# Ducted FPV whoop quadcopter, 2-inch class

**Who and why**
- Pilots who fly by video goggles in houses, gardens and car parks. They bump into things often and want a ready-built aircraft that survives it.
- Mid-priced, 10,000 a year.

**Flying**
- Three-cell battery, 11.1 V. A flight lasts 6 minutes.
- Full thrust at least three times the flying weight.
- At most 160 g with a 45 g, 550 mAh battery.
- At most 160 mm wide, 140 mm long and 55 mm high, battery fitted.

**Knocks**
- A sideways bump into a wall or a person must meet the frame, not a blade.
- A nose-first fall of 0.3 m onto a hard floor must not bend anything for good. Count it as 200 N from the battery's front end.

**Must fit**
- Batteries from 17 x 17 to 22 x 20 mm in section and up to 80 mm long, with an XT30 plug (30 A in bursts).
- Nano camera, 14 mm wide, with M2 side holes.
- Circuit boards with M2 holes on a 25.5 mm square.
- Spare propellers up to 50.8 mm across, for a 1.5 mm shaft and two M2 screws 5 mm apart.

**Use and service**
- Camera view adjustable by hand from level to at least 25 degrees up.
- Battery changed without tools.
- Set-up by USB-C without opening the body.
- One hex key for every screw.
- Analogue video on 5.8 GHz, control on 2.4 GHz.
- Dry weather, 0 to 40 °C, some dust and grass.

**Our means**
- We mould and print plastics, machine, press, cast and bend metal, heat-treat, coat, wind coils and assemble electronics. Suppliers cover batteries, radio parts, magnets, bearings, fasteners and special processes.

# The design

## What the brief loads

- **Hover.** 0.142 kg x 9.81 / 4 = 0.35 N a rotor.
- **Full thrust.** Three times the weight is 1.04 N a rotor. I aim for 1.3 N at 48,000 rpm, an estimate still to be tested.
- **Fall.** The 45 g battery arrives at 2.4 m/s with 0.13 J. If it and its stop give 1.3 mm together, the force peaks at 2 x 0.13 / 0.0013 = 200 N.

## Decisions

**1. Four rings, wider apart across than along.** A 50.8 mm propeller needs a duct of 52.4 mm to turn with 0.8 mm to spare. The rings are 60 mm outside. The motors stand 85 mm apart across and 65 mm along, so the outline is 145 x 125 mm. A square layout is the obvious rival. The 140 mm length limit holds it to 80 mm, which leaves 80 - 2 x 27.7 = 24.6 mm between the duct walls. The camera's bracket, 29 mm wide over its screw wings, would not pass there. At 85 mm the gap is 29.6 mm.

**2. Battery under the belly.** On the roof its centre would lie about 23 mm over the propellers; under the belly it lies 17 mm below them, so it resists roll less. The roof also stays free for the air slots and the video transmitter's button. The price is that the battery covers the USB window.

**3. One polycarbonate frame.** Rings, struts, motor pads and body are a single moulding. A carbon plate with separate ducts would need joints at every ring and a canopy as well, and at 10,000 a year one mould is the better buy. The roof is about 1.3 mm thick and the walls between body and ducts 1.5 mm. Each motor pad hangs on three struts. The inner one is 6 mm wide, with a channel below, 3.2 mm wide and about 1 mm deep, that takes three 1 mm leads side by side.

**4. Direct drive by a 13 x 4 mm stator.** Hover takes an estimated 19 W at the four shafts. Its speed is 48,000 x √(0.35/1.3) = 24,900 rpm, so each motor gives 4.75 W / 2,610 rad/s = 1.8 mN m. Full throttle needs 1.8 x (48,000/24,900)² = 6.7 mN m. The motor is rated at 6 mN m lasting and 15 peak, so full throttle is for bursts. An 11 mm stator of the same height would give about 6 x (11/13)² = 4.3 mN m, and so still shorter bursts. At 6,000 rpm per volt the unloaded speed is 66,600 rpm. There is no reducer.

**5. Rotor on two small bearings.** Two 1.5 x 4 x 2 mm ball bearings sit 6.2 mm apart, centre to centre. They carry 1.3 N of thrust and, balanced to 5 mg mm, 0.13 N of shake at 48,000 rpm; the propeller's own imbalance comes on top and is to be measured. The flux ring can set 0.02 mm off centre: 2.2 g of ring and magnets x 0.02 mm = 44 mg mm. A 6 mg dab of putty at 7.3 mm cancels that. A closed steel collar, pressed on the shaft's foot, keeps the rotor in. An E-clip's grip on its groove can't be counted on past about 47,000 rpm, and a lost clip frees a spinning propeller. The collar's bore is at least 0.006 mm under the shaft. If roughness takes 0.003 mm of that, it still presses at 150 MPa and holds 0.1 x 150 x π x 1.49 x 0.8 = 56 N, against 1.3 N of thrust. The price is that a worn bearing costs the whole motor. The motors are open, so that air cools them. Dry weather allows that; dust is to be tested.

**6. Nylon propellers, two of each hand.** They are 49.7 mm across and 0.6 mm thick at the tips. PA6 fills such thin blades readily and bends in a knock. Neighbouring rotors turn opposite ways.

**7. One main board, with the transmitter above it.** Controller, receiver and four speed controllers share a 34 x 45 mm board on silicone grommets. A separate speed-controller board would have to go below, where 7.6 mm is left over the belly cover; the 6.3 mm capacitor and the 6.5 mm USB-C socket need that room. The transmitter shares the same four screws. The plus pad feeds the board through a 40 A fuse, without which a short there could set the battery alight. The fuse is meant to carry the 30 A bursts; a short draws an estimated 12.6 V / 0.05 Ω = 250 A.

**8. Camera held by friction.** A wave washer on each pivot screw, pressed by 0.25 mm at 65 N/mm, gives 16 N. A plain screw would lose its grip as the plastic creeps. The bracket has stops at level and at 30 degrees.

**9. Two TPU loops and a hard stop for the battery.** A strap is one more loose thing to lose and tighten. The loops have waists 16 mm apart and a raised bar, which give way for every section in the brief. Friction alone would not hold 200 N, so the belly cover has a ribbed wall, 18 mm wide and 5 mm high, ahead of the battery. With the push at mid-height, the stress at its root is 200 N x 2.5 mm / 11 mm³ = 45 MPa; polycarbonate yields at about 62. But the battery's centre lies 9 mm below the belly, so the push may shift to the wall's lower edge: 200 x 4.5 / 11 = 82 MPa, which would bend it.

## Making

- **Frame, belly cover, camera bracket:** moulded polycarbonate. The frame's side vents are open below, so that the core forms them without slides. Tongues on the belly cover close them up to their sills.
- **Propellers, loops:** moulded PA6 and TPU.
- **Motor base, bell:** 6061-T6 aluminium, turned, milled and anodised. The bearing and shaft seats need turned accuracy.
- **Flux ring:** mild steel, turned from tube and painted.
- **Stator sheets:** electrical steel, stamped and bonded in the die, twenty to a core.
- **Shaft:** 420 stainless, headed, hardened and ground.
- **Shaft collar:** 420 stainless, turned, reamed and left soft, so that it stretches over the shaft without cracking.
- **Main board:** FR4, assembled in house.
- **Bought:** magnets, bearings, washers, wire, screws, inserts, grommets, camera, transmitter, antenna, capacitor, fuse, connectors, battery.

## Wires

- Motor leads run under the inner struts and rise into the board from below.
- The 18 AWG supply leads run from the tail to the top of the board. Keys in the frame and cover engage the XT30 inlet's grooves and take the pull of unplugging.
- The camera's lead has a slack loop for the tilt.
- The control antenna, a 31 mm wire, leaves the bay by a groove under the right web and crosses an opening there, away from the boards. The video antenna sits under the roof at the tail.

## Assembly and service

1. Press shaft into bell, bond flux ring and magnets, balance.
2. Press the bearings into the base and bond the wound stator on its tube. Put in the rotor, then the washer from below. Stand the shaft's top end on an anvil and press on the collar until 0.05 mm of end play is left.
3. Melt eight inserts into the frame and screw on the motors.
4. Join the two boards on the bench, with capacitor, inlet and antennas. Solder the motor leads while the stack lies outside the bay, then screw it in.
5. Swing the camera and its bracket in over the chin bar, and plug in the lead.
6. Screw the loops to the belly cover, then the cover to the frame. The front cover screws also clamp the camera bracket.
7. Fit propellers, then slide the battery in from behind.

With the belly cover off, the camera comes out and the boards stay in place.

## Check against the brief

| Target | Verdict |
|---|---|
| 6-minute flight | Missed at a mean of 5 A: 0.55 Ah lasts 6.6 minutes to empty, but 5.3 if a fifth is kept. Gentle flying should last about 9, or 9 x (142/160)^1.5 = 7.5 if the grilles bring the weight to 160 g, less what they cost in thrust, to be tested. For the buyer: do the 6 minutes mean gentle flying, or may the battery be larger? |
| Thrust three times weight | To be tested; 4 x 1.3 / 1.39 N = 3.7, but 5.2 / 1.57 N = 3.3 if the grilles bring the weight to 160 g, and then they may take at most 9% of the thrust |
| 160 g | To be weighed; the budget is 97 + 45 = 142 g, which leaves 18 g for the eight grilles |
| 160 x 140 x 55 mm | Met without the grilles: 145 x 125 x 44 mm, and 46 high with a 20 mm battery, which bows the loops down. The grilles may add at most 15 mm across and along |
| Side bump | Met against a wall: rings stand 5.2 mm outside the blade tips. How far a bump bends them toward the tips, 1.4 mm inside, is to be worked out. Missed against a person: the blades rise about 0.8 mm over the rings, and a finger can reach them from above or below. Clip-on grilles over and under each duct must keep fingers out; their bars and clips have to be worked out, and their weight and the thrust they cost are to be measured |
| Fall, 200 N | Not shown; the stop's root has a margin of 1.4 with the push at mid-height, but its fillet may reach yield at the worst point, a push at the lower edge would bend it, and so will harder crashes. Its wall and ribs must be thickened, and the load's way on through the cover's screws into the front rings worked out, before the fall is tested |
| Battery sizes | They fit; grip to be tested |
| Battery without tools | Met, but the largest may need about 45 N to slide, against 18 N for a 19 x 18 mm one |
| XT30, 30 A | Met: the processor takes off throttle to hold the battery's current to 30 A |
| Camera, boards, spare propellers | Met: 14 mm between the bracket's cheeks, with holes for M2; board screws on a 25.5 mm square; 0.8 mm to spare round a 50.8 mm propeller, on a 1.5 mm shaft with two M2 holes 5 mm apart |
| Camera 25 degrees | Met: 30 |
| USB-C | Met, with the battery out: the socket under the main board ends 2.3 mm inside the belly cover's window, which is wide enough for the plug's grip |
| One key | Met: 1.5 mm |
| Radio, 2.4 and 5.8 GHz | Range to be tested |
| Dry, 0 to 40 °C, dust | To be tested; the motors are unsealed |
| Mid price | Not costed; parts, moulds and labour must be added up before release |

Weak spots, which stay open where they touch safety or a target:
- Full throttle held in still air would overheat the main board. A heat sensor beside the speed controllers makes the processor take off throttle from 100 °C, and the pilot then has less thrust. How long full thrust lasts is to be measured.
- The shaft collars hold by their press fit alone, and a lost one frees a spinning propeller. Their grip needs a spin test.
- The flux rings are saturated, which costs some torque, so the motor's 6 and 15 mN m need a bench test.
- The camera washers will settle to about 13 N.
- A blown fuse drops the aircraft, but only a short should blow it, which drops the aircraft anyway. How fast it blows, and whether it carries 30 A on a board at 100 °C, is to be tested. It doesn't guard the plug and the leads ahead of it. Pulling the plug isolates a short on the aircraft's side; nothing isolates one in the battery's own leads or plug. The solder joints of both connector halves need insulating sleeves, which aren't in the model yet.
- Narrow shut-offs in the frame's mould, by the camera notch and flank vents, will need dressing.

## Before release

The model that follows still lacks the grilles. They hold up its release, and so do the stronger battery stop, the connector's sleeves, the collars' spin test, the costing and the buyer's answer on flight time.

design.py (build123d, millimetres) builds the pieces and their assembly, and ends with product, the parts list, where each made piece names the folder of its shop programs. Its other words: bodies: what moves as one, the first standing still; joins: how the copies of a body hold; joints: a tree, each at 0 in the pose drawn; holds_by: the pair that keeps a setting, or hand, or load; stops: copies that meet at the end of a range; cables: drawn only; order: each copy with the way it comes from, and how far; show: about six seconds of the product at work; yearly: how many are made in a year; spec: the ratings, loads, sizes and flows of such a product; drives: what moves each axis; balances: it walks, flies, swims or balances; tolerances: datums, sizes and fits that matter, by piece. Part 1 of 2:

FILE: design.py
"""A 2-inch FPV whoop quadcopter. The nose points to -y, the left side is +x."""
import functools
import math
from bisect import bisect

from build123d import *


# Rotor layout
MOTOR_X, MOTOR_Y = 42.5, 32.5
CORNERS = [(1, -1), (-1, -1), (-1, 1), (1, 1)]  # front left, front right, rear right, rear left
ARM_ANGLE = math.degrees(math.atan2(MOTOR_Y, MOTOR_X))

# Airframe: rings and outline
DRAFT = 1
WALL, DUCT_WALL = 1.3, 1.5
RING_OUT, RING_IN = 30, 26.2
RING_BOTTOM, RING_TOP, EDGE_R = 24.5, 29.4, 1.6
SKIRT_BOTTOM, SKIRT_WALL, SKIRT_ARC, SKIRT_ANGLE, SKIRT_BLEND = 21.7, 1.6, 70, 45, 1
NOSE_Y, TAIL_Y = -48.2, 47
CHEEK_ANGLE, CHEEK_ROOT, CHEEK_R = 48, 205.5, 2.2
WAIST_R, TAIL_R = 4, 6
SCALLOP_Y, SCALLOP_R = 50, 7.6  # room for a fingertip over and under the battery's plug
BELLY_Z, WEB_BOTTOM, CHIN_Z = 20.4, 23, 19.3
# The back: height of the crown along y, and the share of it that is left across x, amidships, at the nose and at the tail
CROWN = [(-66, 29.4), (-55, 29.4), (-51, 29.8), (-48, 31.3), (-44, 34.1), (-36, 37.5), (-26, 40.4), (-14, 42), (0, 42.4), (14, 41.3), (26, 39.3), (36, 36.9), (42, 34.7), (48, 31), (53, 29.8), (58, 29.4), (66, 29.4)]
FLANK_X = [0, 4, 8, 12, 15, 18, 21, 24, 27, 30, 33, 37, 42, 50, 62, 76]
FLANK_MID = [1, 1, 1, 0.99, 0.93, 0.74, 0.49, 0.27, 0.13, 0.05, 0.015, 0, 0, 0, 0, 0]
FLANK_NOSE = [1, 1, 1, 0.97, 0.81, 0.52, 0.25, 0.09, 0.02, 0, 0, 0, 0, 0, 0, 0]
FLANK_TAIL = [1, 0.97, 0.84, 0.6, 0.38, 0.2, 0.08, 0.02, 0, 0, 0, 0, 0, 0, 0, 0]
ROOF_EXTRA = 0.6  # thicker under the creases
BAY_X = 18.7  # half width of the electronics bay

# Airframe: surface details
NOTCH_X, NOTCH_Y, NOTCH_R, CHIN_T, CHIN_BACK = 7.8, -34.3, 1.6, 1.4, -46.6
CREASE = [(-30, 4.6, -0.1), (-25, 5.2, 0.25), (-18, 5.8, 0.5), (-11, 6.1, 0.7), (-5, 6.5, 0.8), (0, 8, 0.5), (5.5, 10.6, -0.1)]  # y, edge of the spine, depth
SCOOP = [(-33.2, 1.9, -0.15), (-28, 2.6, 0.65), (-23, 3.2, 1.3), (-19.5, 3.3, 0.5), (-15.5, 3.3, -0.15)]  # y, half width, depth
WHISKER = [(-22, 3.3, 0.5), (-11, 3.8, -0.1)]  # y, x, depth
DISH = [(13.2, 6, -0.15), (15.5, 8.2, 0.45), (19, 8.8, 0.6), (25, 8.8, 0.35), (32, 8.2, -0.15)]  # y, half width, depth
INTAKES, SLOT_W = [(0, -19.6, 6.4), (2.3, -18.9, 5), (-2.3, -18.9, 5)], 0.85  # x, y, length; the bars between are as wide as the mould can fill
TUNING_SLOT, TUNING_SIZE, TUNING_ANGLE = (-6.4, 14.4), (3.4, 1.3), -20
GILL = [(12.7, -10.1), (13.7, -9.9), (17.5, -2.8), (16.5, -2.1), (14.3, -6.3), (13.6, -5.6), (12.7, -5.6)]
GILL_PITCH = 6.6
WEB_HOLE_INNER = [(20, 1.3), (26, 1.5), (28.4, 6.5), (20, 11.8)]
WEB_HOLE_OUTER = [(27.8, 0), (30.3, -5.2), (37.5, -2.8), (37.5, 2.8), (30.3, 5.2)]
WEB_POCKET = [(39.3, -3.8), (46.8, -3.8), (46.8, 3.8), (39.3, 3.8)]  # cored from below
WEB_END = 48.5
LIP_R = 0.4  # round the web holes and the camera's notch
SIDE_SLOT_Y, SIDE_SLOT_W, SIDE_SLOT_SILL, SIDE_SLOT_TOP = 6, 3.2, 29.6, 30.8
FLANK_VENTS = [(22.3, 24.5), (25.8, 29), (30.3, 35.2)]  # from y to y
FLANK_SILL, FLANK_TOP = 26.8, 31.1

# Airframe: struts and motor pads
STRUT_W, ARM_W = 3.2, 6
STRUT_TOP = [(27, 27.2), (25.7, 25.1), (6.6, 16.55)]  # radius, z
STRUT = [(6.6, 13.85), (25.2, 22.3), (28.4, 24.7), *STRUT_TOP]
ARM = [(6.6, 13.85), (27, 23.1), *STRUT_TOP]
ROOT_R, FOOT_R, SWEEP_R, STRUT_R = 2.4, 1.5, 2, 0.5  # blends: into the ring, into the pad, up the duct's wall, along the edges
PAD_R, PAD_BOTTOM, PAD_FLOOR, PAD_RIM, PAD_WALL = 8.2, 13.6, 15.4, 17.4, 1.1
FOOT_CIRCLE = 9  # motor foot: four M2 on a 9 mm circle
M2_CLEAR, M2_FREE = 2.2, 2.4
COLLAR_HOLE = 4.4
WIRE_WAY_W, WIRE_WAY_D = 3.2, 1.1  # channel under each arm
AERIAL_WAY_W, AERIAL_WAY_D = 1.05, 1.2  # groove under the right web

# Inside the airframe
INSERT_D, INSERT_L, BOSS_D = 3, 3, 6  # the hole for an M2 heat-set insert; its knurl, 0.4 larger, melts into the wall
STACK_PITCH, STACK_TOP = 25.5, 35.6  # 25.5 x 25.5 board standard
STACK_HOLES = [(sx * STACK_PITCH / 2, sy * STACK_PITCH / 2) for sx, sy in CORNERS]
FRONT_POST, FRONT_POST_Z = (11.6, -27), 25.7
REAR_POST, REAR_POST_Z = (11, 39), 23.6
RIB_T, SADDLE_X, SADDLE_Z, SADDLE_ENDS = 1.5, 3.5, 31.4, (30.8, 36.8)
ANTENNA_X, ANTENNA_Y, ANTENNA_D, ANTENNA_L = 2.3, 33.8, 3, 22
PIP_D, PIP_PLAY = 2, 0.2  # a pip under the roof keeps the antenna's plug on its socket
XT30_W, XT30_H, XT30_L, XT30_MOUTH, XT30_Z = 10.2, 5.2, 9.4, 46.2, 24.3  # XT30 plug
XT30_PITCH, XT30_CUP, XT30_GRIP = 5, 2.5, 5
XT30_GROOVE_AT, XT30_GROOVE_W, XT30_GROOVE_D = 7.6, 1.6, 0.5  # across both flats, behind the mouth
KEY_Y, KEY_W, KEY_H = XT30_MOUTH - XT30_GROOVE_AT, 1.2, 0.4  # keys in these grooves take the pull on the battery's plug

# Motor 1304, 9 teeth and 12 poles; heights from the pad's floor
BASE_D, BASE_T, BASE_SCALLOP_R, BASE_SCALLOP_AT = 13, 2.4, 2.6, 6.6
TUBE_D, TUBE_FLAT, TUBE_TOP, SHOULDER_D, STEP_BORE = 5.6, 2.6, 8.2, 6.4, 3.3  # the flat clocks the stator, so that its leads lie over the pad's slot
BEARING_IN, BEARING_OUT, BEARING_W, BEARING_PRESS = 1.5, 4, 2, 0.01  # 681X ball bearing
BEARING_Z = (0, TUBE_TOP - BEARING_W)
STATOR_D, STATOR_Z, LAMINATION_T, LAMINATIONS = 13, 3.4, 0.2, 20
TEETH, TOOTH_W, YOKE_R, SHOE_R, SLOT_MOUTH = 9, 1.4, 3.6, 5.9, 1
GLUE_PLAY = 0.04
COAT_T, END_TURN = 0.1, 0.7
POLES, MAGNET_W, MAGNET_H, MAGNET_T = 12, 2.9, 4.3, 1
FLUX_OUT, FLUX_IN, FLUX_Z, FLUX_H = 16.4, 15.4, 2.5, 5.8
PUTTY_W, PUTTY_H, PUTTY_T = 6, 0.6, 0.8  # 6 mg, which cancels a flux ring that has set to one side of its play
BELL_TOP, BELL_UNDER, BELL_RIM, BELL_BORE = 10.9, 8.5, 9.3, 14
BELL_SKIRT, FINGER_END, WINDOW_FLOOR, SPOKE_ANGLE = 7.5, 6.5, 8.4, 63
SPOKES, SPOKE_SLOT, SPOKE_W, WINDOW_IN, WINDOW_OUT, WINDOW_R = 5, 2.1, 0.5, 4.7, 7.5, 0.8
SHAFT_D, SHAFT_SEAT, SHAFT_COLLAR, SHAFT_ENDS = 1.5, 2, 2.3, (-1.3, 14.2)
SHAFT_PLAY, SHAFT_PRESS = 0.006, 0.016
WASHER_D, WASHER_T = 2.3, 0.3  # keeps the collar off the bearing's outer ring
COLLAR_D, COLLAR_H, COLLAR_PRESS = 3, 0.95, 0.016  # pressed on the shaft's foot until 0.05 of end play is left

# Propeller 2023: 2 inches across, 2.3 inches of pitch, three blades
HUB_D, HUB_H, HUB_BORE, HUB_SCREWS = 9.8, 4, 1.5, 5  # T-mount: centred by a push fit on the 1.5 shaft, two M2 at 5
BLADES, BLADE_ANGLE, CAMBER, BLADE_EDGE = 3, 3, 0.04, 0.2
# radius, leading edge (across, z), trailing edge (across, z), thickness; the tips are as thin as the mould can fill
BLADE = [(3.4, 2.2, 3.25, -1.2, 0.65, 1.2), (6, 3, 3.4, -2.9, 0.4, 1), (9, 3.3, 3.5, -4.3, 0.2, 0.85), (12, 3.3, 3.6, -4.5, 0.15, 0.75), (15.5, 3, 3.7, -3.6, 0.45, 0.65),
         (19, 2.6, 3.8, -2.6, 1.3, 0.6), (22, 2.2, 3.8, -2, 2.05, 0.6), (24, 1.7, 3.75, -1.6, 2.45, 0.6), (24.8, 1.1, 3.55, -1, 2.75, 0.6)]
AEROFOIL = [(0, 0), (0.08, 0.45), (0.18, 0.8), (0.35, 0.97), (0.55, 1), (0.8, 1), (0.93, 0.75), (1, 0)]  # from the trailing edge: place along the chord, share of the thickness

# Camera, 14 mm nano standard, and its bracket
CAMERA_AT, CAMERA_W, CAMERA_BACK, TILT = (0, -43, 28.7), 14, 4.3, 30
CHEEK_T, BRACKET_Z, BRACKET_BACK, WING_X, WING_Z = 1.3, 19, -31.8, 14.5, 23.1
WING_FRONT, WING_ROOT, STOP_SIZE, STOP_TOP = -42.4, -37, (1.8, 3.8), 32
BRACKET_FRONT = CHIN_BACK + 0.2
WAVE_D, WAVE_H, PIVOT_DEPTH = 4.5, 0.5, 4  # spring washers, pressed by 0.25 to 16 N each, keep the tilt's friction

# Belly cover
COVER_T, COVER_PLAY, COVER_FRONT, COVER_RIM, COVER_RIM_T = 1.2, 0.15, -31.6, 23.8, 1
COVER_SILL = 22.9  # the rim runs on under the motors' leads
USB_AT, USB_OPENING = (0, 5), (13, 7.4)  # USB-C plug's grip
BOOT_AT, BOOT_HOLE = (0, -1.5), 3.2  # for tweezers, to the boot button
HEAD_SINK_D, HEAD_SINK = 4, 1.5  # the pack slides over the cover's screws
VENT_X, VENT_Y, VENT_SIZE = (11.4, 14.4), 2, (16, 1.5)
LIGHT_AT = (VENT_X[1], 7)  # the status light shines through a vent, beside the pack
LOOP_SCREW_X, LOOP_BOSS_D = 14.8, 5.6  # beside the pack
FENCE_W, FENCE_H, FENCE_RIBS, FENCE_RIB_L = 18, 5, (3.2, 7.8), 12  # the pack's forward stop
FENCE_ROOT_R, FENCE_PAD_L = 0.6, 7.4  # a pad on each side carries the stop's ribs into the front boss

# Battery and its loops
PACK_W, PACK_L, PACK_H, PACK_Y, PACK_Z, PACK_R = 19, 69, 18, 6.3, 2.4, 1.6
PACK_FRONT = PACK_Y - PACK_L / 2
LOOP_Y, LOOP_W, LOOP_BAY, LOOP_WALL, LOOP_FLANGE = 19.2, 5.6, 22.6, 1.6, 2  # waists and bar give way for packs from 17 x 17 to 22 x 20
LOOP_WAIST, LOOP_DENT, LOOP_GRIP = (6, 8.8, 11.4, 14.2), 1.3, 1.5  # the pack spreads each waist by LOOP_GRIP
LOOP_BAR, LOOP_CROWN_W, LOOP_LIFT = 1, 8, 1.5  # the bar's crown presses the pack up, and gives by LOOP_LIFT
LOOP_LAND, LOOP_MOUTH, LOOP_LIP = 1.2, 22, 0.6  # behind the land, waists and crown slope out to a mouth for the largest pack

# Board stack
VTX_SIZE, VTX_Y, VTX_T = (30.5, 33), 0.8, 1
BOARD_W, BOARD_L, BOARD_T, BOARD_R, BOARD_HOLE, BOARD_Z = 34, 45, 1.2, 4, 3.5, 29.2
GROMMET_D, GROMMET_FOOT, GROMMET_SQUEEZE = 4.6, 1.4, 0.5
PHASE_X, PHASE_Y, PHASE_HOLE = (6, 9.9, 13.8), 21.1, 1
POWER_X, POWER_Y, POWER_HOLE = 2, 20.1, 2  # plus on the left
CAPACITOR_D, CAPACITOR_L, CAPACITOR_PITCH, CAPACITOR_LEAD = 6.3, 11, 2.5, 0.6
CAPACITOR_PAD_Y, CAPACITOR_DROP, CAPACITOR_NECK, LEAD_HOLE = 10.6, 4.2, 1.8, 0.7  # it lies under the board, on its bent leads
AERIAL_PAD, AERIAL_HOLE, AERIAL_L = (-15.6, 0), 0.8, 31  # a quarter wave at 2.4 GHz
FUSE_AT, FUSE_SIZE = (5.6, 10), (3.1, 10.1, 3.1)  # on top of the board, beside the plus pad
USB_SOCKET = (9, 3.2, 6.5)  # upright under the board, over the belly cover's window
SOCKET_W, SOCKET_L, SOCKET_H, SOCKET_Y, SOCKET_PITCH = 6, 4.2, 2.9, -19.5, 1  # JST SH, four ways
PLUG_L, PLUG_GRIP, PLUG_AXIS = 1.4, 0.04, 1.6
COAX_SOCKET, COAX_SOCKET_D, COAX_SOCKET_H = (6.5, 14.4), 2, 1.25  # U.FL
COAX_PLUG_L, COAX_PLUG_H, COAX_AXIS = 3, 2.3, 1.5

# Wires, over their insulation
PHASE_WIRE, POWER_WIRE, SIGNAL_WIRE, COAX = 1, 2.3, 0.6, 1.13  # 24 AWG in FEP, 18 AWG and 30 AWG in silicone
BEND = 3.2  # radius in diameters
SLACK_AT, SLACK_R = (-28, 25.2), 2.5  # the loop in the camera's lead: y, z
# Each phase lead: how far from its motor it leaves the arm's line, and its corners on the way round the stack screw
PHASE_WAYS = [(32.6, [(15.5, 8.8, 24), (PHASE_X[0], 8.8, 24.6)]), (32.4, [(14.9, 9.9, 24), (PHASE_X[1], 9.9, 24.6)]), (29.7, [(PHASE_X[2], 14.6, 24.9)])]


def polar(r, angle, about=(0, 0)):
    return about[0] + r * math.cos(math.radians(angle)), about[1] + r * math.sin(math.radians(angle))


def both_sides(points):
    return [(side * x, *rest) for x, *rest in points for side in (1, -1)]


def smooth(table, u):
    """The value at u on a curve through the table's points that never overshoots them."""
    us, vs = zip(*table)
    u = min(max(u, us[0]), us[-1])
    rates = [(b - a) / (q - p) for p, q, a, b in zip(us, us[1:], vs, vs[1:])]
    slopes = [rates[0], *(2 * p * q / (p + q) if p * q > 0 else 0 for p, q in zip(rates, rates[1:])), rates[-1]]
    k = min(bisect(us, u), len(us) - 1) - 1
    h = us[k + 1] - us[k]
    t = (u - us[k]) / h
    return (1 + 2 * t) * (1 - t) ** 2 * vs[k] + t * (1 - t) ** 2 * h * slopes[k] + t * t * (3 - 2 * t) * vs[k + 1] + t * t * (t - 1) * h * slopes[k + 1]


def back(x, y):
    """Height of the airframe's back."""
    mid, nose, tail = (smooth(list(zip(FLANK_X, row)), abs(x)) for row in (FLANK_MID, FLANK_NOSE, FLANK_TAIL))
    share = smooth([(-66, nose), (-44, nose), (-16, mid), (20, mid), (48, tail), (66, tail)], y)
    return RING_TOP + (smooth(CROWN, y) - RING_TOP) * share


def ceiling(x, y, share=1):
    """Height of the roof's inside, or of a share of the way there."""
    slope = math.hypot(back(x + 1, y) - back(x - 1, y), back(x, y + 1) - back(x, y - 1)) / 2
    under_creases = smooth([(0, 1), (8, 1), (14, 0), (20, 0)], abs(x)) * smooth([(-40, 0), (-34, 0), (-24, 1), (24, 1), (34, 0), (40, 0)], y)
    under_scoop = smooth([(0, 1), (3, 1), (8, 0), (12, 0)], abs(x)) * smooth([(-40, 0), (-32, 0), (-23, 1), (-14, 0), (0, 0)], y)
    return back(x, y) - share * (WALL * math.hypot(1, slope) + ROOF_EXTRA * (under_creases + under_scoop))


def under(height, half_width, y0, y1, step=4):
    """All that lies under a height, lofted through sections along y."""
    xs = sorted({side * x for x in FLANK_X for side in (1, -1) if x <= half_width})
    sections = []
    for y in range(y0, y1 + 1, step):
        top = [Vector(x, y, height(x, y)) for x in xs]
        feet = [Vector(xs[-1], y, 10), Vector(xs[0], y, 10)]
        corners = [top[-1], *feet, top[0]]
        sections.append(Wire([Edge.make_spline(top, parameters=xs), *(Edge.make_line(p, q) for p, q in zip(corners, corners[1:]))]))
    return Solid.make_loft(sections)


def carved(sections, ruled=False):
    """A cutter for a crease or scoop, lofted through rows of (y, [(x, depth under the back), ...])."""
    wires = []
    for y, floor in sections:
        points = [(x, y, back(x, y) - depth) for x, depth in floor]
        wires.append(Wire.make_polygon([*points, (floor[-1][0], y, 46), (floor[0][0], y, 46)]))
    return Solid.make_loft(wires, ruled)


def rounded(points, radius):
    """A polygon with round corners."""
    face = Face(Wire.make_polygon(points))
    face = face if face.normal_at().Z > 0 else Face(Wire.make_polygon(points[::-1]))
    return face.fillet_2d(radius, face.vertices())


def at_corner(shape, corner):
    """A feature of the rear left ring, drawn about its motor, carried to one of the four rings."""
    sx, sy = corner
    shape = shape.mirror(Plane.YZ) if sx < 0 else shape
    shape = shape.mirror(Plane.XZ) if sy < 0 else shape
    return shape.moved(Location((sx * MOTOR_X, sy * MOTOR_Y)))


@functools.cache
def outline():
    """The airframe seen from above; the nose runs on past its front face."""
    front, rear = (MOTOR_X, -MOTOR_Y), (MOTOR_X, MOTOR_Y)
    cheek = polar(CHEEK_R, CHEEK_ANGLE + 90, polar(RING_OUT + CHEEK_R, CHEEK_ROOT, front))
    tip = polar(-13, CHEEK_ANGLE, cheek)
    waist = math.degrees(math.asin(MOTOR_Y / (RING_OUT + WAIST_R)))
    tail = 180 - math.degrees(math.asin((TAIL_Y + TAIL_R - MOTOR_Y) / (RING_OUT + TAIL_R)))
    tail_x = polar(RING_OUT + TAIL_R, tail, rear)[0]
    with BuildSketch() as plan:
        with BuildLine():
            side = [
                Line(tip, cheek),
                RadiusArc(cheek, polar(RING_OUT, CHEEK_ROOT, front), CHEEK_R),
                ThreePointArc(*(polar(RING_OUT, a, front) for a in (CHEEK_ROOT, -45, waist))),
                RadiusArc(polar(RING_OUT, waist, front), polar(RING_OUT, -waist, rear), WAIST_R),
                ThreePointArc(*(polar(RING_OUT, a, rear) for a in (-waist, 45, tail))),
                RadiusArc(polar(RING_OUT, tail, rear), (tail_x, TAIL_Y), TAIL_R),
            ]
            mirror([edge for curve in side for edge in curve.edges()], Plane.YZ)
            Line((tail_x, TAIL_Y), (-tail_x, TAIL_Y))
            TangentArc(tip, (-tip[0], tip[1]), tangent=polar(-1, CHEEK_ANGLE))
        make_face()
        with Locations((0, SCALLOP_Y)):
            Circle(SCALLOP_R, mode=Mode.SUBTRACT)
        fillet([v for v in plan.vertices() if abs(v.Y - TAIL_Y) < 0.01 and abs(v.X) < SCALLOP_R], 2)
    face = plan.face()
    return face if face.normal_at().Z > 0 else -face


@functools.cache
def bay_plan(grow=0, tail_r=1.5, niches=True):
    """The electronics bay between the four ducts, at the level of the belly."""
    half = [(9.1 + grow, -45.9), (11.6, -43 - grow), (BAY_X + grow, -43 - grow), (BAY_X + grow, TAIL_Y - WALL - 0.1 + grow)]
    with BuildSketch() as plan:
        Polygon(*half, *((-x, y) for x, y in half[::-1]), align=None)
        for sx, sy in CORNERS * niches:  # the motor leads rise in these
            add(rounded([(sx * x, sy * y) for x, y in ((17, 12.9), (22, 12.9), (22, 21), (17, 21))], 0.6))
        with Locations([(sx * MOTOR_X, sy * MOTOR_Y) for sx, sy in CORNERS]):
            Circle(RING_IN + DUCT_WALL - grow, mode=Mode.SUBTRACT)
        with Locations((0, SCALLOP_Y)):
            Circle(SCALLOP_R + WALL + 0.1 - grow, mode=Mode.SUBTRACT)
        fillet([v for v in plan.vertices() if abs(v.X) > 14 and v.Y < -40], 1.5)
        fillet([v for v in plan.vertices() if abs(v.X) > 14 and v.Y > 40], tail_r)
    return plan.face()


def prism(face, z0, z1, taper=0):
    """A face drawn out from z0 to z1; a positive taper narrows it on the way."""
    solid = Solid.extrude(face.moved(Location((0, 0, z0))), Vector(0, 0, z1 - z0))
    walls = [wall for wall in solid.faces() if abs(wall.normal_at().Z) < 0.5]
    return solid.draft(walls, Plane((0, 0, z0), z_dir=(0, 0, z1 - z0)), taper) if taper else solid


@functools.cache
def ducts():
    """The four propeller ducts, narrowest at the parting."""
    lean = math.tan(math.radians(DRAFT))
    with BuildPart() as duct:
        with BuildSketch(Plane.XZ):
            Polygon((0, 17), (RING_IN + lean * (RING_BOTTOM - 17), 17), (RING_IN, RING_BOTTOM), (RING_IN + lean * (46 - RING_BOTTOM), 46), (0, 46), align=None)
        revolve(axis=Axis.Z)
    return [at_corner(duct.solid(), corner) for corner in CORNERS]


@functools.cache
def skin():
    """Rings, webs and fuselage as one solid: the back over the outline, less the ducts, with round edges."""
    with BuildPart() as body:
        add(prism(outline(), RING_BOTTOM, 45, DRAFT))
        add(ducts(), mode=Mode.SUBTRACT)
        add(under(back, 76, -66, 66), mode=Mode.INTERSECT)
        fillet(body.faces().sort_by(SortBy.AREA).filter_by(GeomType.BSPLINE)[-1].edges(), EDGE_R)
    return body.solid()


@functools.cache
def keel():
    """What hangs under the rings' level: the flanks, the webs and the chin."""
    with BuildPart() as body:
        add(prism(outline(), RING_BOTTOM, CHIN_Z, DRAFT))
        add(ducts(), mode=Mode.SUBTRACT)
    with BuildPart() as flanks:
        with BuildSketch(Plane.XZ):
            half = [(16.9, BELLY_Z), (18.2, 21.4), (18.3, 22.4), (19.7, 22.4), (20.4, WEB_BOTTOM), (WEB_END - 1, WEB_BOTTOM), (WEB_END + 1.5, RING_BOTTOM), (WEB_END + 1.5, 26)]
            Polygon(*half, *((-x, z) for x, z in half[::-1]), align=None)
        extrude(amount=50, both=True)
        with BuildSketch(Plane.YZ):
            Polygon((-42.8, 26), (-42.8, RING_BOTTOM), (-41.3, WEB_BOTTOM), (-37, 22.4), (-29, BELLY_Z - 0.2), (39.8, BELLY_Z - 0.2), (42.8, WEB_BOTTOM - 0.1), (46, WEB_BOTTOM + 0.3), (48.5, RING_BOTTOM), (48.5, 26), align=None)
        extrude(amount=60, both=True, mode=Mode.INTERSECT)
        with BuildSketch(Plane.YZ):
            Polygon((-50, CHIN_Z - 1), (-44.6, CHIN_Z - 1), (-41, 23.4), (-41, 26), (-50, 26), align=None)
        extrude(amount=12.8, both=True)
    return (body.part & flanks.part).solid()


def strut(profile, width):
    """A strut along x that flares where it meets its pad and its ring."""
    flare = math.sqrt((RING_IN - ROOT_R + 0.5) ** 2 - (width / 2 + ROOT_R) ** 2)
    foot = math.sqrt((PAD_R + FOOT_R - 0.2) ** 2 - (width / 2 + FOOT_R) ** 2)
    start, end = polar(FOOT_R, 200, (foot, width / 2 + FOOT_R)), polar(ROOT_R, -30, (flare, width / 2 + ROOT_R))
    with BuildPart() as bar:
        with BuildSketch(Plane.XZ) as side:
            Polygon(*profile, align=None)
            fillet(side.vertices().sort_by_distance(STRUT_TOP[1])[0], SWEEP_R)
        extrude(amount=1.5 * width, both=True)
        with BuildSketch():
            with BuildLine():
                Polyline((0, 0), (0, start[1]), start)
                RadiusArc(start, (foot, width / 2), -FOOT_R)
                Line((foot, width / 2), (flare, width / 2))
                RadiusArc((flare, width / 2), end, -ROOT_R)
                Polyline(end, (RING_OUT, end[1]), (RING_OUT, 0))
                mirror(about=Plane.XZ)
            make_face()
        extrude(amount=30, mode=Mode.INTERSECT)
        top = bar.faces().filter_by(lambda face: face.normal_at().Z > 0.5).sort_by(SortBy.AREA)[-1]
        fillet([edge for edge in top.edges() if abs(abs(edge.center().Y) - width / 2) < 0.01], STRUT_R)
        Cylinder(PAD_R - PAD_WALL + 0.2, 60, mode=Mode.SUBTRACT)
    return bar.solid()


@functools.cache
def ring_fittings():
    """Motor pad, three struts and skirt of the rear left ring, about its motor."""
    with BuildPart() as spider:
        for k, width in enumerate((ARM_W, STRUT_W, STRUT_W)):
            add(strut(STRUT if k else ARM, width).rotate(Axis.Z, 120 * k))
        with BuildSketch(Plane.XZ):
            Polygon((0, PAD_BOTTOM), (PAD_R - 0.5, PAD_BOTTOM), (PAD_R - 0.05, PAD_BOTTOM + 0.45), (PAD_R, PAD_FLOOR + 0.3), (PAD_R - 0.05, PAD_RIM), (PAD_R - PAD_WALL, PAD_RIM), (PAD_R - PAD_WALL - 0.05, PAD_FLOOR), (0, PAD_FLOOR), align=None)
        revolve(axis=Axis.Z)
        with Locations((0, 0, PAD_FLOOR)):
            Hole(COLLAR_HOLE / 2)
            with PolarLocations(FOOT_CIRCLE / 2, 4, 45):
                Hole(M2_CLEAR / 2)
        with BuildSketch(Plane.XY.offset(PAD_FLOOR)):  # the motor's leads pass through this
            Circle(PAD_R - PAD_WALL - 0.05)
            with Locations((4.7, 0)):
                Rectangle(PAD_R, WIRE_WAY_W, align=(Align.MIN, Align.CENTER), mode=Mode.INTERSECT)
        extrude(amount=PAD_BOTTOM - PAD_FLOOR, mode=Mode.SUBTRACT)
    with BuildPart() as skirt:
        with BuildSketch(Plane.XZ):
            lean = math.tan(math.radians(DRAFT)) * (RING_BOTTOM - SKIRT_BOTTOM)
            Polygon((RING_OUT - SKIRT_WALL + lean, SKIRT_BOTTOM), (RING_OUT - lean, SKIRT_BOTTOM), (RING_OUT, RING_BOTTOM), (RING_OUT - SKIRT_WALL, RING_BOTTOM), align=None)
        revolve(axis=Axis.Z, revolution_arc=SKIRT_ARC + 6)
        for angle, side in ((3, Align.MAX), (SKIRT_ARC + 3, Align.MIN)):  # each end sweeps into the ring
            with BuildSketch(Plane.YZ.rotated((0, 0, angle)).offset(RING_IN)):
                with Locations((0, RING_BOTTOM + 0.1)):
                    RectangleRounded(6, 6, SKIRT_BLEND, align=(side, Align.MAX))
            extrude(amount=6, mode=Mode.SUBTRACT)
        fillet([e for e in skirt.edges().filter_by(GeomType.LINE) if abs(e.center().Z - SKIRT_BOTTOM) < 0.01], 1.5)
    return spider.solid().rotate(Axis.Z, 180 + ARM_ANGLE), skirt.solid().rotate(Axis.Z, SKIRT_ANGLE - SKIRT_ARC / 2 - 3)


def wire_way():
    """The channel under the rear left arm, from the motor pad into the bay."""
    with BuildPart() as way:
        with BuildSketch(Plane.XZ):
            Polygon((5.5, 13), (32.5, 13), (32.5, 23.1 + WIRE_WAY_D), (27, 23.1 + WIRE_WAY_D), (7.6, 14.3 + WIRE_WAY_D - 0.3), (5.5, 14.3 + WIRE_WAY_D - 0.3), align=None)
        extrude(amount=WIRE_WAY_W / 2, both=True)
    return way.solid().rotate(Axis.Z, 180 + ARM_ANGLE)


def aerial_way():
    """The groove under the right web, which leads the control aerial away from the boards."""
    groove = Face.make_rect(WEB_POCKET[0][0] - BAY_X + 2, AERIAL_WAY_W + 0.05).moved(Location((-(WEB_POCKET[0][0] + BAY_X) / 2, AERIAL_PAD[1])))
    return prism(groove, WEB_BOTTOM - 1, WEB_BOTTOM + AERIAL_WAY_D, DRAFT * 0.6)


def sculpting():
    """Creases beside the spine, the intake scoop with its whiskers, and the dish."""
    cutters = [carved([(y, [(-w - 0.5, -0.3), (-w + 0.6, d), (w - 0.6, d), (w + 0.5, -0.3)]) for y, w, d in SCOOP], ruled=True),
               carved([(y, [(-w - 1.2, -0.25), (-w + 1, d), (-w / 3, d), (w / 3, d), (w - 1, d), (w + 1.2, -0.25)]) for y, w, d in DISH])]
    crease = carved([(y, [(x - 0.5, -0.3), (x + 1.1, d), (min(x + 6, 12.4), -0.2)]) for y, x, d in CREASE])
    whisker = carved([(y, [(x - 0.9, -0.3), (x, d), (x + 0.6, -0.3)]) for y, x, d in WHISKER], ruled=True)
    return [*cutters, *(s for c in (crease, whisker) for s in (c, c.mirror(Plane.YZ)))]


def roof_vents():
    """Intake slots, gills and the slot over the video transmitter's button."""
    with BuildSketch() as vents:
        for x, y, length in INTAKES:
            with Locations((x, y)):
                SlotOverall(length, SLOT_W, rotation=90)
        with Locations(TUNING_SLOT):
            SlotOverall(*TUNING_SIZE, rotation=TUNING_ANGLE)
        for side in (1, -1):
            for k in range(3):
                add(rounded([(side * x, y + k * GILL_PITCH) for x, y in GILL], 0.3))
    return [prism(face, 36.2, 46) for face in vents.faces()]


def web_holes():
    plans = [[(sx * x, sy * y) for x, y in WEB_HOLE_INNER] for sx, sy in CORNERS] + [[(side * x, y) for x, y in WEB_HOLE_OUTER] for side in (1, -1)]
    waist = 0.2  # both halves of the mould lean in by this much, to the parting
    return [prism(rounded(plan, 1.4), z, RING_BOTTOM, math.degrees(math.atan(waist / abs(z - RING_BOTTOM)))) for plan in plans for z in (42, CHIN_Z)]


@functools.cache
def flank_notches():
    """Side slots and rear flank vents, open below so that the core forms them; tongues of the belly cover close them up to their sills."""
    with BuildPart() as notches:
        for side in (1, -1):
            plane = Plane.YZ.offset(side * 19.4)
            with BuildSketch(plane):
                with Locations([(y, 18) for y in (SIDE_SLOT_Y, -SIDE_SLOT_Y)]):
                    Trapezoid(SIDE_SLOT_W + 0.4, SIDE_SLOT_TOP - 18, 90 - DRAFT, align=(Align.CENTER, Align.MIN))
            extrude(amount=1.5, both=True)
            with BuildSketch(Plane.YZ.offset(side * 16.6)):
                with Locations(((FLANK_VENTS[0][0] + FLANK_VENTS[-1][1]) / 2, 18)):
                    Trapezoid(FLANK_VENTS[-1][1] - FLANK_VENTS[0][0] + 0.6, FLANK_SILL - 18, 90 - DRAFT, align=(Align.CENTER, Align.MIN))
                for y0, y1 in FLANK_VENTS:
                    with Locations(((y0 + y1) / 2, FLANK_SILL - 1)):
                        Trapezoid(y1 - y0 + 0.1, FLANK_TOP - FLANK_SILL + 1, 90 - DRAFT, align=(Align.CENTER, Align.MIN))
            extrude(amount=2.4, both=True)
        with BuildSketch(Plane.XZ.offset(-TAIL_Y)):  # the inlet's notch
            with Locations((0, 18)):
                Trapezoid(XT30_W + 0.8, XT30_Z + XT30_H / 2 + 0.15 - 18, 90 - DRAFT, align=(Align.CENTER, Align.MIN))
        extrude(amount=TAIL_Y - SCALLOP_Y + SCALLOP_R + WALL + 0.6)
    return notches.solids()


def nose_cutters():
    """The nose's front face and the camera's notch, which leaves the chin bar."""
    with BuildPart() as cutters:
        with BuildSketch(Plane.YZ):
            Polygon((NOSE_Y, 18), (NOSE_Y + 0.3, 36), (-60, 36), (-60, 18), align=None)
        extrude(amount=12, both=True)
        notch = prism(rounded([(-NOTCH_X, -52), (NOTCH_X, -52), (NOTCH_X, NOTCH_Y), (-NOTCH_X, NOTCH_Y)], NOTCH_R), 44, CHIN_Z + CHIN_T, 0.6)
        add(notch.fillet(1, notch.edges().group_by(Axis.Z)[0]))
        with Locations((0, CHIN_BACK, 18)):
            Box(2 * NOTCH_X - 1, 3, 4, align=(Align.CENTER, Align.MIN, Align.MIN))
    return cutters.solids()


def posts():
    """Every boss under the roof as (x, y, z of its end)."""
    return [(x, y, STACK_TOP) for x, y in STACK_HOLES] + both_sides([(*FRONT_POST, FRONT_POST_Z), (*REAR_POST, REAR_POST_Z)])


@functools.cache
def bay():
    """The room under the roof, less the bosses that hang in it."""
    with BuildPart() as room:
        add(prism(bay_plan(), CHIN_Z - 1, 44, DRAFT * 0.6))
        add(under(ceiling, 24, -50, 50), mode=Mode.INTERSECT)
        for x, y in both_sides([FRONT_POST]):  # a web ties each front post to its flank
            add(prism(Face.make_rect(4, 4).moved(Location((math.copysign(abs(x) + 3.9, x), y))), FRONT_POST_Z + 0.4, 45, -0.6), mode=Mode.SUBTRACT)
        for x, y, z in posts():
            depth = ceiling(x, y) - 0.5 - z
            with BuildPart(mode=Mode.SUBTRACT):
                with Locations((x, y, z)):
                    Cone(BOSS_D / 2, BOSS_D / 2 + 0.01 * (45 - z), 45 - z, align=(Align.CENTER, Align.CENTER, Align.MIN))
                    Cone(INSERT_D / 2 + 0.01, INSERT_D / 2 + 0.01 - 0.01 * depth, depth, align=(Align.CENTER, Align.CENTER, Align.MIN), mode=Mode.SUBTRACT)
        with Locations((*COAX_SOCKET, STACK_TOP + COAX_PLUG_H + PIP_PLAY)):
            Cone(PIP_D / 2, PIP_D / 2 + 0.1, 3, align=(Align.CENTER, Align.CENTER, Align.MIN), mode=Mode.SUBTRACT)
        with BuildSketch(Plane.YZ.offset(SADDLE_X), Plane.YZ.offset(-SADDLE_X)):
            seat = XT30_Z + XT30_H / 2
            front, rear = SADDLE_ENDS
            Polygon((front - 0.2, 44), (front, SADDLE_Z), (rear, SADDLE_Z), (rear + 0.1, seat), (48, seat), (48, 44), align=None)
            with Locations((KEY_Y, seat)):
                Rectangle(KEY_W, 2 * KEY_H)
            with Locations((ANTENNA_Y, SADDLE_Z)):
                Circle(ANTENNA_D / 2 + GLUE_PLAY, mode=Mode.SUBTRACT)
        ribs = extrude(amount=RIB_T / 2, both=True, mode=Mode.PRIVATE)
        add([rib.draft(rib.faces().filter_by(Axis.X), Plane.XY.offset(XT30_Z + XT30_H / 2), -0.6) for rib in ribs.solids()], mode=Mode.SUBTRACT)
    return room.solids()


@functools.cache
def make_airframe():
    spider, skirt = ring_fittings()
    with BuildPart() as airframe:
        add([skin(), keel()])
        add([*nose_cutters(), *web_holes()], mode=Mode.SUBTRACT)
        crown = airframe.faces().filter_by(GeomType.BSPLINE).sort_by(SortBy.AREA)[-1]
        notch = [edge for edge in crown.edges() if abs(edge.center().X) < NOTCH_X and NOSE_Y + 1 < edge.center().Y < NOTCH_Y]
        fillet([*notch, *(edge for hole in crown.inner_wires() if hole.length < RING_IN * 2 for edge in hole.edges())], LIP_R)
        add([at_corner(part, corner) for corner in CORNERS for part in (spider, skirt)])
        add(bay(), mode=Mode.SUBTRACT)
        add(sculpting(), mode=Mode.SUBTRACT)
        pockets = [prism(rounded([(side * x, y) for x, y in WEB_POCKET], 1.5), 22, RING_TOP - 1.6, DRAFT) for side in (1, -1)]
        add([*roof_vents(), *pockets, aerial_way(), *(at_corner(wire_way(), corner) for corner in CORNERS)], mode=Mode.SUBTRACT)
        add(flank_notches(), mode=Mode.SUBTRACT)
    return airframe.part


def turned(profile):
    """A solid of revolution about z from (radius, z) corners."""
    with BuildPart() as body:
        with BuildSketch(Plane.XZ):
            Polygon(*profile, align=None)
        revolve(axis=Axis.Z)
    return body.solid()


@functools.cache
def make_belly_cover():
    floor = BELLY_Z + COVER_T
    with BuildSketch() as plan:
        add(bay_plan(-COVER_PLAY - 0.05, 4, False))
        with Locations((0, COVER_FRONT)):
            Rectangle(60, 30, align=(Align.CENTER, Align.MAX), mode=Mode.SUBTRACT)
    with BuildPart() as rim:
        add(prism(plan.face(), floor, COVER_RIM, DRAFT))
        add(prism(bay_plan(-COVER_PLAY - 0.15 - COVER_RIM_T, 4 - COVER_RIM_T, False), floor, COVER_RIM), mode=Mode.SUBTRACT)
        with Locations((0, -23.4, 0)):
            Box(60, 30, 60, align=(Align.CENTER, Align.MAX, Align.MIN), mode=Mode.SUBTRACT)
        with Locations((0, TAIL_Y, 0)):
            Box(XT30_W + 0.8, 16, 60, mode=Mode.SUBTRACT)
        with Locations((-BAY_X, AERIAL_PAD[1], WEB_BOTTOM)):
            Box(4, 2 * AERIAL_WAY_W, 4, align=(Align.CENTER, Align.CENTER, Align.MIN), mode=Mode.SUBTRACT)
        for sx, sy in CORNERS:
            with Locations(Location((sx * MOTOR_X, sy * MOTOR_Y, COVER_SILL), sx * sy * ARM_ANGLE)):
                Box(70, WIRE_WAY_W + 1, 4, align=(Align.CENTER, Align.CENTER, Align.MIN), mode=Mode.SUBTRACT)
    with BuildPart() as flank_tongue:
        with BuildSketch(Plane.YZ.offset(12)):
            with Locations(((FLANK_VENTS[0][0] + FLANK_VENTS[-1][1]) / 2, BELLY_Z)):
                Trapezoid(FLANK_VENTS[-1][1] - FLANK_VENTS[0][0], FLANK_SILL - 0.1 - BELLY_Z, 90 - DRAFT, align=(Align.CENTER, Align.MIN))
        extrude(amount=8)
        with Locations((MOTOR_X, MOTOR_Y, 0)):
            add(turned([(RING_IN, BELLY_Z), (RING_IN + 2.4, BELLY_Z), (RING_IN + 2.4, floor), (RING_IN + 2.05, floor), (RING_IN + 2, COVER_RIM), (RING_IN + 1.4, COVER_RIM + 0.4), (RING_IN + 1.35, FLANK_SILL), (RING_IN + 0.12, FLANK_SILL)]), mode=Mode.INTERSECT)
    with BuildPart() as fence:  # the pack's end meets a broad wall, which ribs brace below and above the floor
        face, foot = PACK_FRONT - 0.1, BELLY_Z - FENCE_H
        wall = prism(Face.make_rect(FENCE_W, WALL + 0.1).moved(Location((0, face - (WALL + 0.1) / 2))), BELLY_Z, foot, DRAFT * 0.6)
        add(wall.fillet(0.5, [edge for edge in wall.edges() if edge.center().Z < BELLY_Z - 0.1]))
        add(prism(plan.face(), BELLY_Z, floor))
        fillet(fence.faces().filter_by_position(Axis.Z, BELLY_Z - 0.01, BELLY_Z + 0.01)[0].inner_wires()[0].edges(), FENCE_ROOT_R)
        for x in (side * x for x in FENCE_RIBS for side in (1, -1)):
            top = COVER_RIM if abs(x) < CAMERA_W / 2 else COVER_SILL  # the outer ribs pass under the camera bracket's wings
            with BuildSketch(Plane.YZ.offset(x)):
                Polygon((COVER_FRONT + 0.1, BELLY_Z), (face - WALL - 0.3, foot + 0.7), (face - WALL / 2, foot + 0.7), (face - WALL / 2, BELLY_Z), align=None)
                Polygon((COVER_FRONT + 0.1, floor), (COVER_FRONT + FENCE_RIB_L + 4, floor), (COVER_FRONT + FENCE_RIB_L, top), (COVER_FRONT + 1.5, top), align=None)
            for rib in extrude(amount=COVER_T / 2, both=True, mode=Mode.PRIVATE).solids():
                add(rib.draft(rib.faces().filter_by(Axis.X), Plane((0, 0, BELLY_Z), z_dir=(0, 0, rib.center().Z - BELLY_Z)), DRAFT * 0.6))
        for side in (1, -1):
            inner, outer, front = side * FENCE_RIBS[0], side * FRONT_POST[0], COVER_FRONT + 0.2
            add(prism(rounded([(inner, front), (outer, front), (outer, front + FENCE_PAD_L), (inner, front + FENCE_PAD_L)], FENCE_ROOT_R), floor, COVER_SILL, DRAFT))
    with BuildPart() as cover:
        add(fence.solids())
        add(rim.solids())
        add([flank_tongue.solid(), flank_tongue.solid().mirror(Plane.YZ)])
        for side in (1, -1):
            for y in (SIDE_SLOT_Y, -SIDE_SLOT_Y):
                foot = Face.make_rect(1.7, SIDE_SLOT_W - 0.2).moved(Location((side * 19.1, y)))
                add(prism(foot, BELLY_Z, SIDE_SLOT_SILL, DRAFT))
        with BuildSketch(Plane.XZ.offset(-KEY_Y)):  # the inlet's cradle and key
            with Locations((0, floor)):
                Rectangle(2 * REAR_POST[0], REAR_POST_Z - 0.2 - floor, align=(Align.CENTER, Align.MIN))
            with Locations((0, XT30_Z - XT30_H / 2 + KEY_H)):
                Rectangle(XT30_W + 0.4, XT30_H, align=(Align.CENTER, Align.MIN), mode=Mode.SUBTRACT)
        extrude(amount=KEY_W / 2, both=True)
        for x, y, top, r in both_sides([(*FRONT_POST, WING_Z, 3.2), (*REAR_POST, REAR_POST_Z, 3.5)]):
            with Locations((x, y, floor)):
                Cone(r, r - 0.05, top - floor, align=(Align.CENTER, Align.CENTER, Align.MIN))
            with Locations(Pos(x, y, BELLY_Z) * Rot(180, 0, 0)):
                CounterBoreHole(M2_FREE / 2, HEAD_SINK_D / 2, HEAD_SINK, top - BELLY_Z)
        with Locations([(x, y, BELLY_Z) for x, y in loop_screws()]):
            with Locations((0, 0, COVER_T)):
                Cone(LOOP_BOSS_D / 2, LOOP_BOSS_D / 2 - 0.06, INSERT_L - 0.2, align=(Align.CENTER, Align.CENTER, Align.MIN))
            with Locations((0, 0, 1)):
                Cone(INSERT_D / 2 - 0.02, INSERT_D / 2 + 0.01, INSERT_L, align=(Align.CENTER, Align.CENTER, Align.MIN), mode=Mode.SUBTRACT)
            Cylinder(M2_CLEAR / 2, 4, mode=Mode.SUBTRACT)
        with BuildSketch(Plane.XY.offset(BELLY_Z)):
            with Locations(USB_AT):
                RectangleRounded(*USB_OPENING, 2.5)
            with Locations(BOOT_AT):
                Circle(BOOT_HOLE / 2)
            with Locations([(side * x, VENT_Y) for side in (1, -1) for x in VENT_X]):
                SlotOverall(*VENT_SIZE, rotation=90)
        extrude(amount=COVER_T, mode=Mode.SUBTRACT)
    return cover.part


def loop_screws():
    return [(sx * LOOP_SCREW_X, sy * LOOP_Y) for sx, sy in CORNERS]


@functools.cache
def make_camera_bracket():
    _, pivot_y, pivot_z = CAMERA_AT
    inner, outer, floor, lean = CAMERA_W / 2, CAMERA_W / 2 + CHEEK_T, BRACKET_Z + CHEEK_T, 0.01
    with BuildPart() as stop:  # the camera's board meets its foot when level, and its slope at full tilt
        stop_y = pivot_y + CAMERA_BACK + STOP_SIZE[1] / 2 - lean * (pivot_z - CAMERA_W / 2 - BRACKET_Z)
        add(prism(Face.make_rect(*STOP_SIZE).moved(Location((inner - 0.4, stop_y))), BRACKET_Z, STOP_TOP, math.degrees(lean)))
        split(bisect_by=Plane(CAMERA_AT, z_dir=(0, *polar(1, -TILT))).offset(CAMERA_BACK))
    with BuildPart() as cheek:
        with BuildSketch(Plane.YZ.offset(inner - 1)):
            Polygon((-45.7, BRACKET_Z), (BRACKET_BACK, BRACKET_Z), (BRACKET_BACK - 0.1, FRONT_POST_Z), (-36.5, 27.5), (-39.4, 34.2), (-40.6, 34.2), (-43.4, 32.5), (-45.5, 30.4), align=None)
        extrude(amount=CHEEK_T + 2)
        with BuildSketch(Plane.XZ):
            low, high, wing = lean * (pivot_z - BRACKET_Z), lean * (35 - pivot_z), lean * (pivot_z - WING_Z)
            Polygon((inner - low, BRACKET_Z), (outer, BRACKET_Z), (outer + wing, WING_Z), (outer - high, 35), (inner + high, 35), align=None)
        extrude(amount=50, mode=Mode.INTERSECT)
        add(stop.part)
        for front, top in ((WING_FRONT, WING_Z + CHEEK_T), (WING_ROOT, FRONT_POST_Z)):  # the wing is twice as thick at its root, round the front post's screw
            add(prism(rounded([(inner + 0.4, front), (WING_X, front), (WING_X, FRONT_POST[1] + 3), (inner + 0.4, FRONT_POST[1] + 3)], 0.6), WING_Z, top))
        with Locations((*FRONT_POST, FRONT_POST_Z)):
            Hole(M2_FREE / 2)
        with Locations((inner, pivot_y, pivot_z)):
            Cylinder(M2_CLEAR / 2, 4, rotation=(0, 90, 0), mode=Mode.SUBTRACT)
    with BuildPart() as bracket:
        add(cheek.part)
        mirror(about=Plane.YZ)
        with Locations((0, BRACKET_FRONT, BRACKET_Z)):
            Box(2 * inner, BRACKET_BACK - BRACKET_FRONT, floor - BRACKET_Z, align=(Align.CENTER, Align.MIN, Align.MIN))
        with Locations((0, BRACKET_BACK, BRACKET_Z)):
            Box(2 * inner, CHEEK_T, 2.6, align=(Align.CENTER, Align.MAX, Align.MIN))
    return bracket.part


def on_blade(row, place, off=0):
    """A point of one section's cambered middle line, or so far over it."""
    r, lead, lead_z, trail, trail_z, _ = row
    tail, chord = Vector(r, trail, trail_z), Vector(0, lead - trail, lead_z - trail_z)
    return tail + chord * place + Vector(0, -chord.Z, chord.Y).normalized() * (4 * CAMBER * place * (1 - place) * chord.length + off)


def blade_section(row):
    """The blade's aerofoil at one radius."""
    sides = [[on_blade(row, place, way * (BLADE_EDGE + share * (row[-1] - BLADE_EDGE)) / 2) for place, share in AEROFOIL] for way in (1, -1)]
    places = [place for place, _ in AEROFOIL]
    return Wire([*(Edge.make_spline(side, parameters=places) for side in sides), Edge.make_line(sides[0][0], sides[1][0]), Edge.make_line(sides[0][-1], sides[1][-1])])

@functools.cache
def make_propeller_ccw():
    blade = Solid.make_loft([blade_section(row) for row in BLADE])
    with BuildPart() as propeller:
        add(turned([(0, 0), (HUB_D / 2 - 0.1, 0), (HUB_D / 2, 0.3), (HUB_D / 2, HUB_H - 0.3), (HUB_D / 2 - 0.1, HUB_H), (0, HUB_H)]))
        with PolarLocations(0, BLADES, 90 + BLADE_ANGLE):
            add(blade)
        with Locations((0, 0, HUB_H)):
            Hole(HUB_BORE / 2)
            with GridLocations(0, HUB_SCREWS, 1, 2):
                Hole(M2_CLEAR / 2)
        with GridLocations(HUB_SCREWS + 0.2, 0, 2, 1):  # cored from below
            Cone(1, 0.95, HUB_H - 1.2, align=(Align.CENTER, Align.CENTER, Align.MIN), mode=Mode.SUBTRACT)
    return propeller.part


@functools.cache
def make_propeller_cw():
    with BuildPart() as propeller:
        add(make_propeller_ccw())
        mirror(about=Plane.YZ, mode=Mode.REPLACE)
    return propeller.part


@functools.cache
def make_motor_base():
    seat, lead_in = (BEARING_OUT - BEARING_PRESS) / 2, 0.1
    with BuildPart() as base:
        with BuildSketch(Plane.XZ):
            Polygon((seat + lead_in, 0), (BASE_D / 2, 0), (BASE_D / 2, BASE_T), (SHOULDER_D / 2, BASE_T), (SHOULDER_D / 2, STATOR_Z), (TUBE_D / 2, STATOR_Z), (TUBE_D / 2, TUBE_TOP - 0.2), (TUBE_D / 2 - 0.2, TUBE_TOP),
                    (seat + lead_in, TUBE_TOP), (seat, TUBE_TOP - lead_in), (seat, BEARING_Z[1]), (STEP_BORE / 2, BEARING_Z[1]), (STEP_BORE / 2, BEARING_Z[0] + BEARING_W), (seat, BEARING_Z[0] + BEARING_W), (seat, lead_in), align=None)
        revolve(axis=Axis.Z)
        with BuildSketch():
            with PolarLocations(BASE_SCALLOP_AT, 4):
                Circle(BASE_SCALLOP_R)
            with PolarLocations(FOOT_CIRCLE / 2, 4, 45):
                Circle(1)
        extrude(amount=BASE_T, mode=Mode.SUBTRACT)
        with Locations((TUBE_FLAT, 0, STATOR_Z)):
            Box(1, TUBE_D, TUBE_TOP, align=(Align.MIN, Align.CENTER, Align.MIN), mode=Mode.SUBTRACT)
    return base.part


def stator_slot():
    """Corners of one slot between two teeth, with its mouth, pointing along x."""
    half = 180 / TEETH

    def beside_tooth(r):
        return polar(r, half - math.degrees(math.asin(TOOTH_W / 2 / r)))

    side = [beside_tooth(YOKE_R), beside_tooth(SHOE_R), (SHOE_R + 0.15, SLOT_MOUTH / 2), (STATOR_D / 2 + 1, SLOT_MOUTH / 2)]
    return [(x, -y) for x, y in side] + side[::-1]


def stator_bore():
    with BuildSketch() as bore:
        Circle((TUBE_D + GLUE_PLAY) / 2)
        with Locations((TUBE_FLAT + GLUE_PLAY / 2, 0)):
            Rectangle(1, TUBE_D, align=(Align.MIN, Align.CENTER), mode=Mode.SUBTRACT)
    return bore.face()


@functools.cache
def stator_plan():
    with BuildSketch() as plan:
        Circle(STATOR_D / 2)
        add(stator_bore(), mode=Mode.SUBTRACT)
        with PolarLocations(0, TEETH):
            Polygon(*stator_slot(), align=None, mode=Mode.SUBTRACT)
    return plan.face()


@functools.cache
def make_lamination():
    with BuildPart() as lamination:
        extrude(stator_plan(), amount=LAMINATION_T)
    return lamination.part


@functools.cache
def make_stator_coat():
    """Epoxy over the slots' walls and both ends of the stack; the bore, the seat and the pole faces are masked."""
    stack = LAMINATIONS * LAMINATION_T
    with BuildSketch() as slot:
        Polygon(*stator_slot(), align=None)
        offset(amount=-COAT_T, kind=Kind.INTERSECTION)
    with BuildPart() as coat:
        with BuildSketch(Plane.XY.offset(-COAT_T)):
            Circle(STATOR_D / 2)
            Circle(SHOULDER_D / 2 + COAT_T, mode=Mode.SUBTRACT)
            with PolarLocations(0, TEETH):
                add(slot.sketch, mode=Mode.SUBTRACT)
        extrude(amount=stack + 2 * COAT_T)
        extrude(stator_plan(), amount=stack, mode=Mode.SUBTRACT)
    return coat.part


@functools.cache
def make_winding():
    """Nine coils, every third on one phase, and the crossovers under them."""
    stack = LAMINATIONS * LAMINATION_T
    with BuildPart() as coil:
        for r, width in ((YOKE_R + 2 * COAT_T, 2.6), (SHOE_R - 0.35, 3.6)):
            with BuildSketch(Plane.YZ.offset(r)):
                with Locations((0, stack / 2)):
                    RectangleRounded(width, stack + 2 * END_TURN, 0.7)
        loft()
        with Locations((0, 0, stack / 2)):
            Box(STATOR_D, TOOTH_W + 2 * COAT_T, stack + 2 * COAT_T, mode=Mode.SUBTRACT)
    with BuildPart() as winding:
        with PolarLocations(0, TEETH, 180 / TEETH):
            add(coil.part)
        add(turned([(YOKE_R - 0.2, -END_TURN), (YOKE_R + 0.5, -END_TURN), (YOKE_R + 0.5, -0.2), (YOKE_R - 0.2, -0.2)]))
    return winding.part


def bell_windows():
    """One slot of a twin spoke, along x, and the window between two spokes."""
    edge = SPOKE_SLOT / 2 + SPOKE_W
    with BuildSketch() as ring:
        Circle(WINDOW_OUT)
        Circle(WINDOW_IN, mode=Mode.SUBTRACT)
    with BuildSketch() as slot:
        Rectangle(WINDOW_OUT + 1, SPOKE_SLOT, align=(Align.MIN, Align.CENTER))
        add(ring.sketch, mode=Mode.INTERSECT)
        fillet(slot.vertices(), WINDOW_R)
    with BuildSketch() as window:
        apex = polar(edge / math.sin(math.pi / SPOKES), 180 / SPOKES)
        Polygon(apex, polar(9, 0, apex), polar(9, 360 / SPOKES, apex), align=None)
        add(ring.sketch, mode=Mode.INTERSECT)
        fillet(window.vertices(), WINDOW_R)
    return slot.face(), window.face()


@functools.cache
def make_bell():
    rim, spigot, windows = FLUX_OUT / 2, (FLUX_IN - GLUE_PLAY) / 2, list(bell_windows())
    with BuildPart() as bell:
        with BuildSketch(Plane.XZ):
            Polygon((SHAFT_SEAT / 2, BELL_TOP), (HUB_D / 2 - 0.3, BELL_TOP), (rim - 0.35, BELL_RIM), (rim, BELL_RIM - 0.35), (rim, FLUX_Z + FLUX_H), (spigot, FLUX_Z + FLUX_H), (spigot, FINGER_END + 0.2), (spigot - 0.2, FINGER_END),
                    (BELL_BORE / 2, FINGER_END), (BELL_BORE / 2, BELL_UNDER), (SHAFT_SEAT / 2, BELL_UNDER), align=None)
        revolve(axis=Axis.Z)
        with BuildSketch(Plane.XY.offset(WINDOW_FLOOR)):
            with PolarLocations(0, SPOKES, SPOKE_ANGLE):
                add(windows)
            with GridLocations(0, HUB_SCREWS, 1, 2):
                Circle(1)
        extrude(amount=BELL_TOP, mode=Mode.SUBTRACT)
        with BuildSketch():  # the fingers that are left space the magnets
            with PolarLocations(BELL_BORE / 2 + 0.5, POLES):
                Rectangle(2.4, MAGNET_W + 0.1)
        extrude(amount=BELL_SKIRT, mode=Mode.SUBTRACT)
    return bell.part


@functools.cache
def make_flux_ring():
    with BuildPart() as ring:
        with BuildSketch():
            Circle(FLUX_OUT / 2)
            Circle(FLUX_IN / 2, mode=Mode.SUBTRACT)
        extrude(amount=FLUX_H)
    return ring.part


@functools.cache
def make_magnet():
    with BuildPart() as magnet:
        with BuildSketch():
            Circle((FLUX_IN - GLUE_PLAY) / 2)
            Circle(FLUX_IN / 2 - MAGNET_T, mode=Mode.SUBTRACT)
            Rectangle(FLUX_OUT, MAGNET_W, align=(Align.MIN, Align.CENTER), mode=Mode.INTERSECT)
        extrude(amount=MAGNET_H)
    return magnet.part


def make_putty():
    """The dab that balances a rotor; the balancing machine gives its size and angle."""
    with BuildPart() as putty:
        with BuildSketch():
            Circle((FLUX_IN - GLUE_PLAY) / 2)
            Circle(FLUX_IN / 2 - PUTTY_T, mode=Mode.SUBTRACT)
            Rectangle(FLUX_OUT, PUTTY_W, align=(Align.MIN, Align.CENTER), mode=Mode.INTERSECT)
        extrude(amount=PUTTY_H)
    return putty.part


@functools.cache
def make_shaft():
    journal, seat = (SHAFT_D - SHAFT_PLAY) / 2, (SHAFT_SEAT + SHAFT_PRESS) / 2
    foot, top = SHAFT_ENDS
    with BuildPart() as shaft:
        with BuildSketch(Plane.XZ):
            Polygon((0, foot), (journal - 0.15, foot), (journal, foot + 0.15),
                    (journal, TUBE_TOP), (SHAFT_COLLAR / 2, TUBE_TOP), (SHAFT_COLLAR / 2, BELL_UNDER), (seat, BELL_UNDER), (seat, BELL_TOP - 0.4), (journal, BELL_TOP - 0.05),
                    (journal, top - 0.15), (journal - 0.15, top), (0, top), align=None)
        revolve(axis=Axis.Z)
    return shaft.part


def make_bearing_outer():
    """The outer ring with its shields and balls."""
    bore, out, mid = 1.18, BEARING_OUT / 2, BEARING_W / 2
    return turned([(bore, 0), (out, 0), (out, BEARING_W), (bore, BEARING_W), (bore, mid + 0.3), (bore - 0.2, mid + 0.15), (bore - 0.2, mid - 0.15), (bore, mid - 0.3)])


def make_bearing_inner():
    bore, out, mid = BEARING_IN / 2, 1.16, BEARING_W / 2
    return turned([(bore, 0), (out, 0), (out, mid - 0.31), (out - 0.2, mid - 0.16), (out - 0.2, mid + 0.16), (out, mid + 0.31), (out, BEARING_W), (bore, BEARING_W)])


def make_washer():
    with BuildPart() as washer:
        with BuildSketch():
            Circle(WASHER_D / 2)
            Circle((SHAFT_D + 0.05) / 2, mode=Mode.SUBTRACT)
        extrude(amount=WASHER_T)
    return washer.part


def make_collar():
    """The closed ring that keeps the rotor in its bearings."""
    bore, out = (SHAFT_D - SHAFT_PLAY - COLLAR_PRESS) / 2, COLLAR_D / 2
    return turned([(bore, 0), (out, 0), (out, COLLAR_H), (bore, COLLAR_H)])
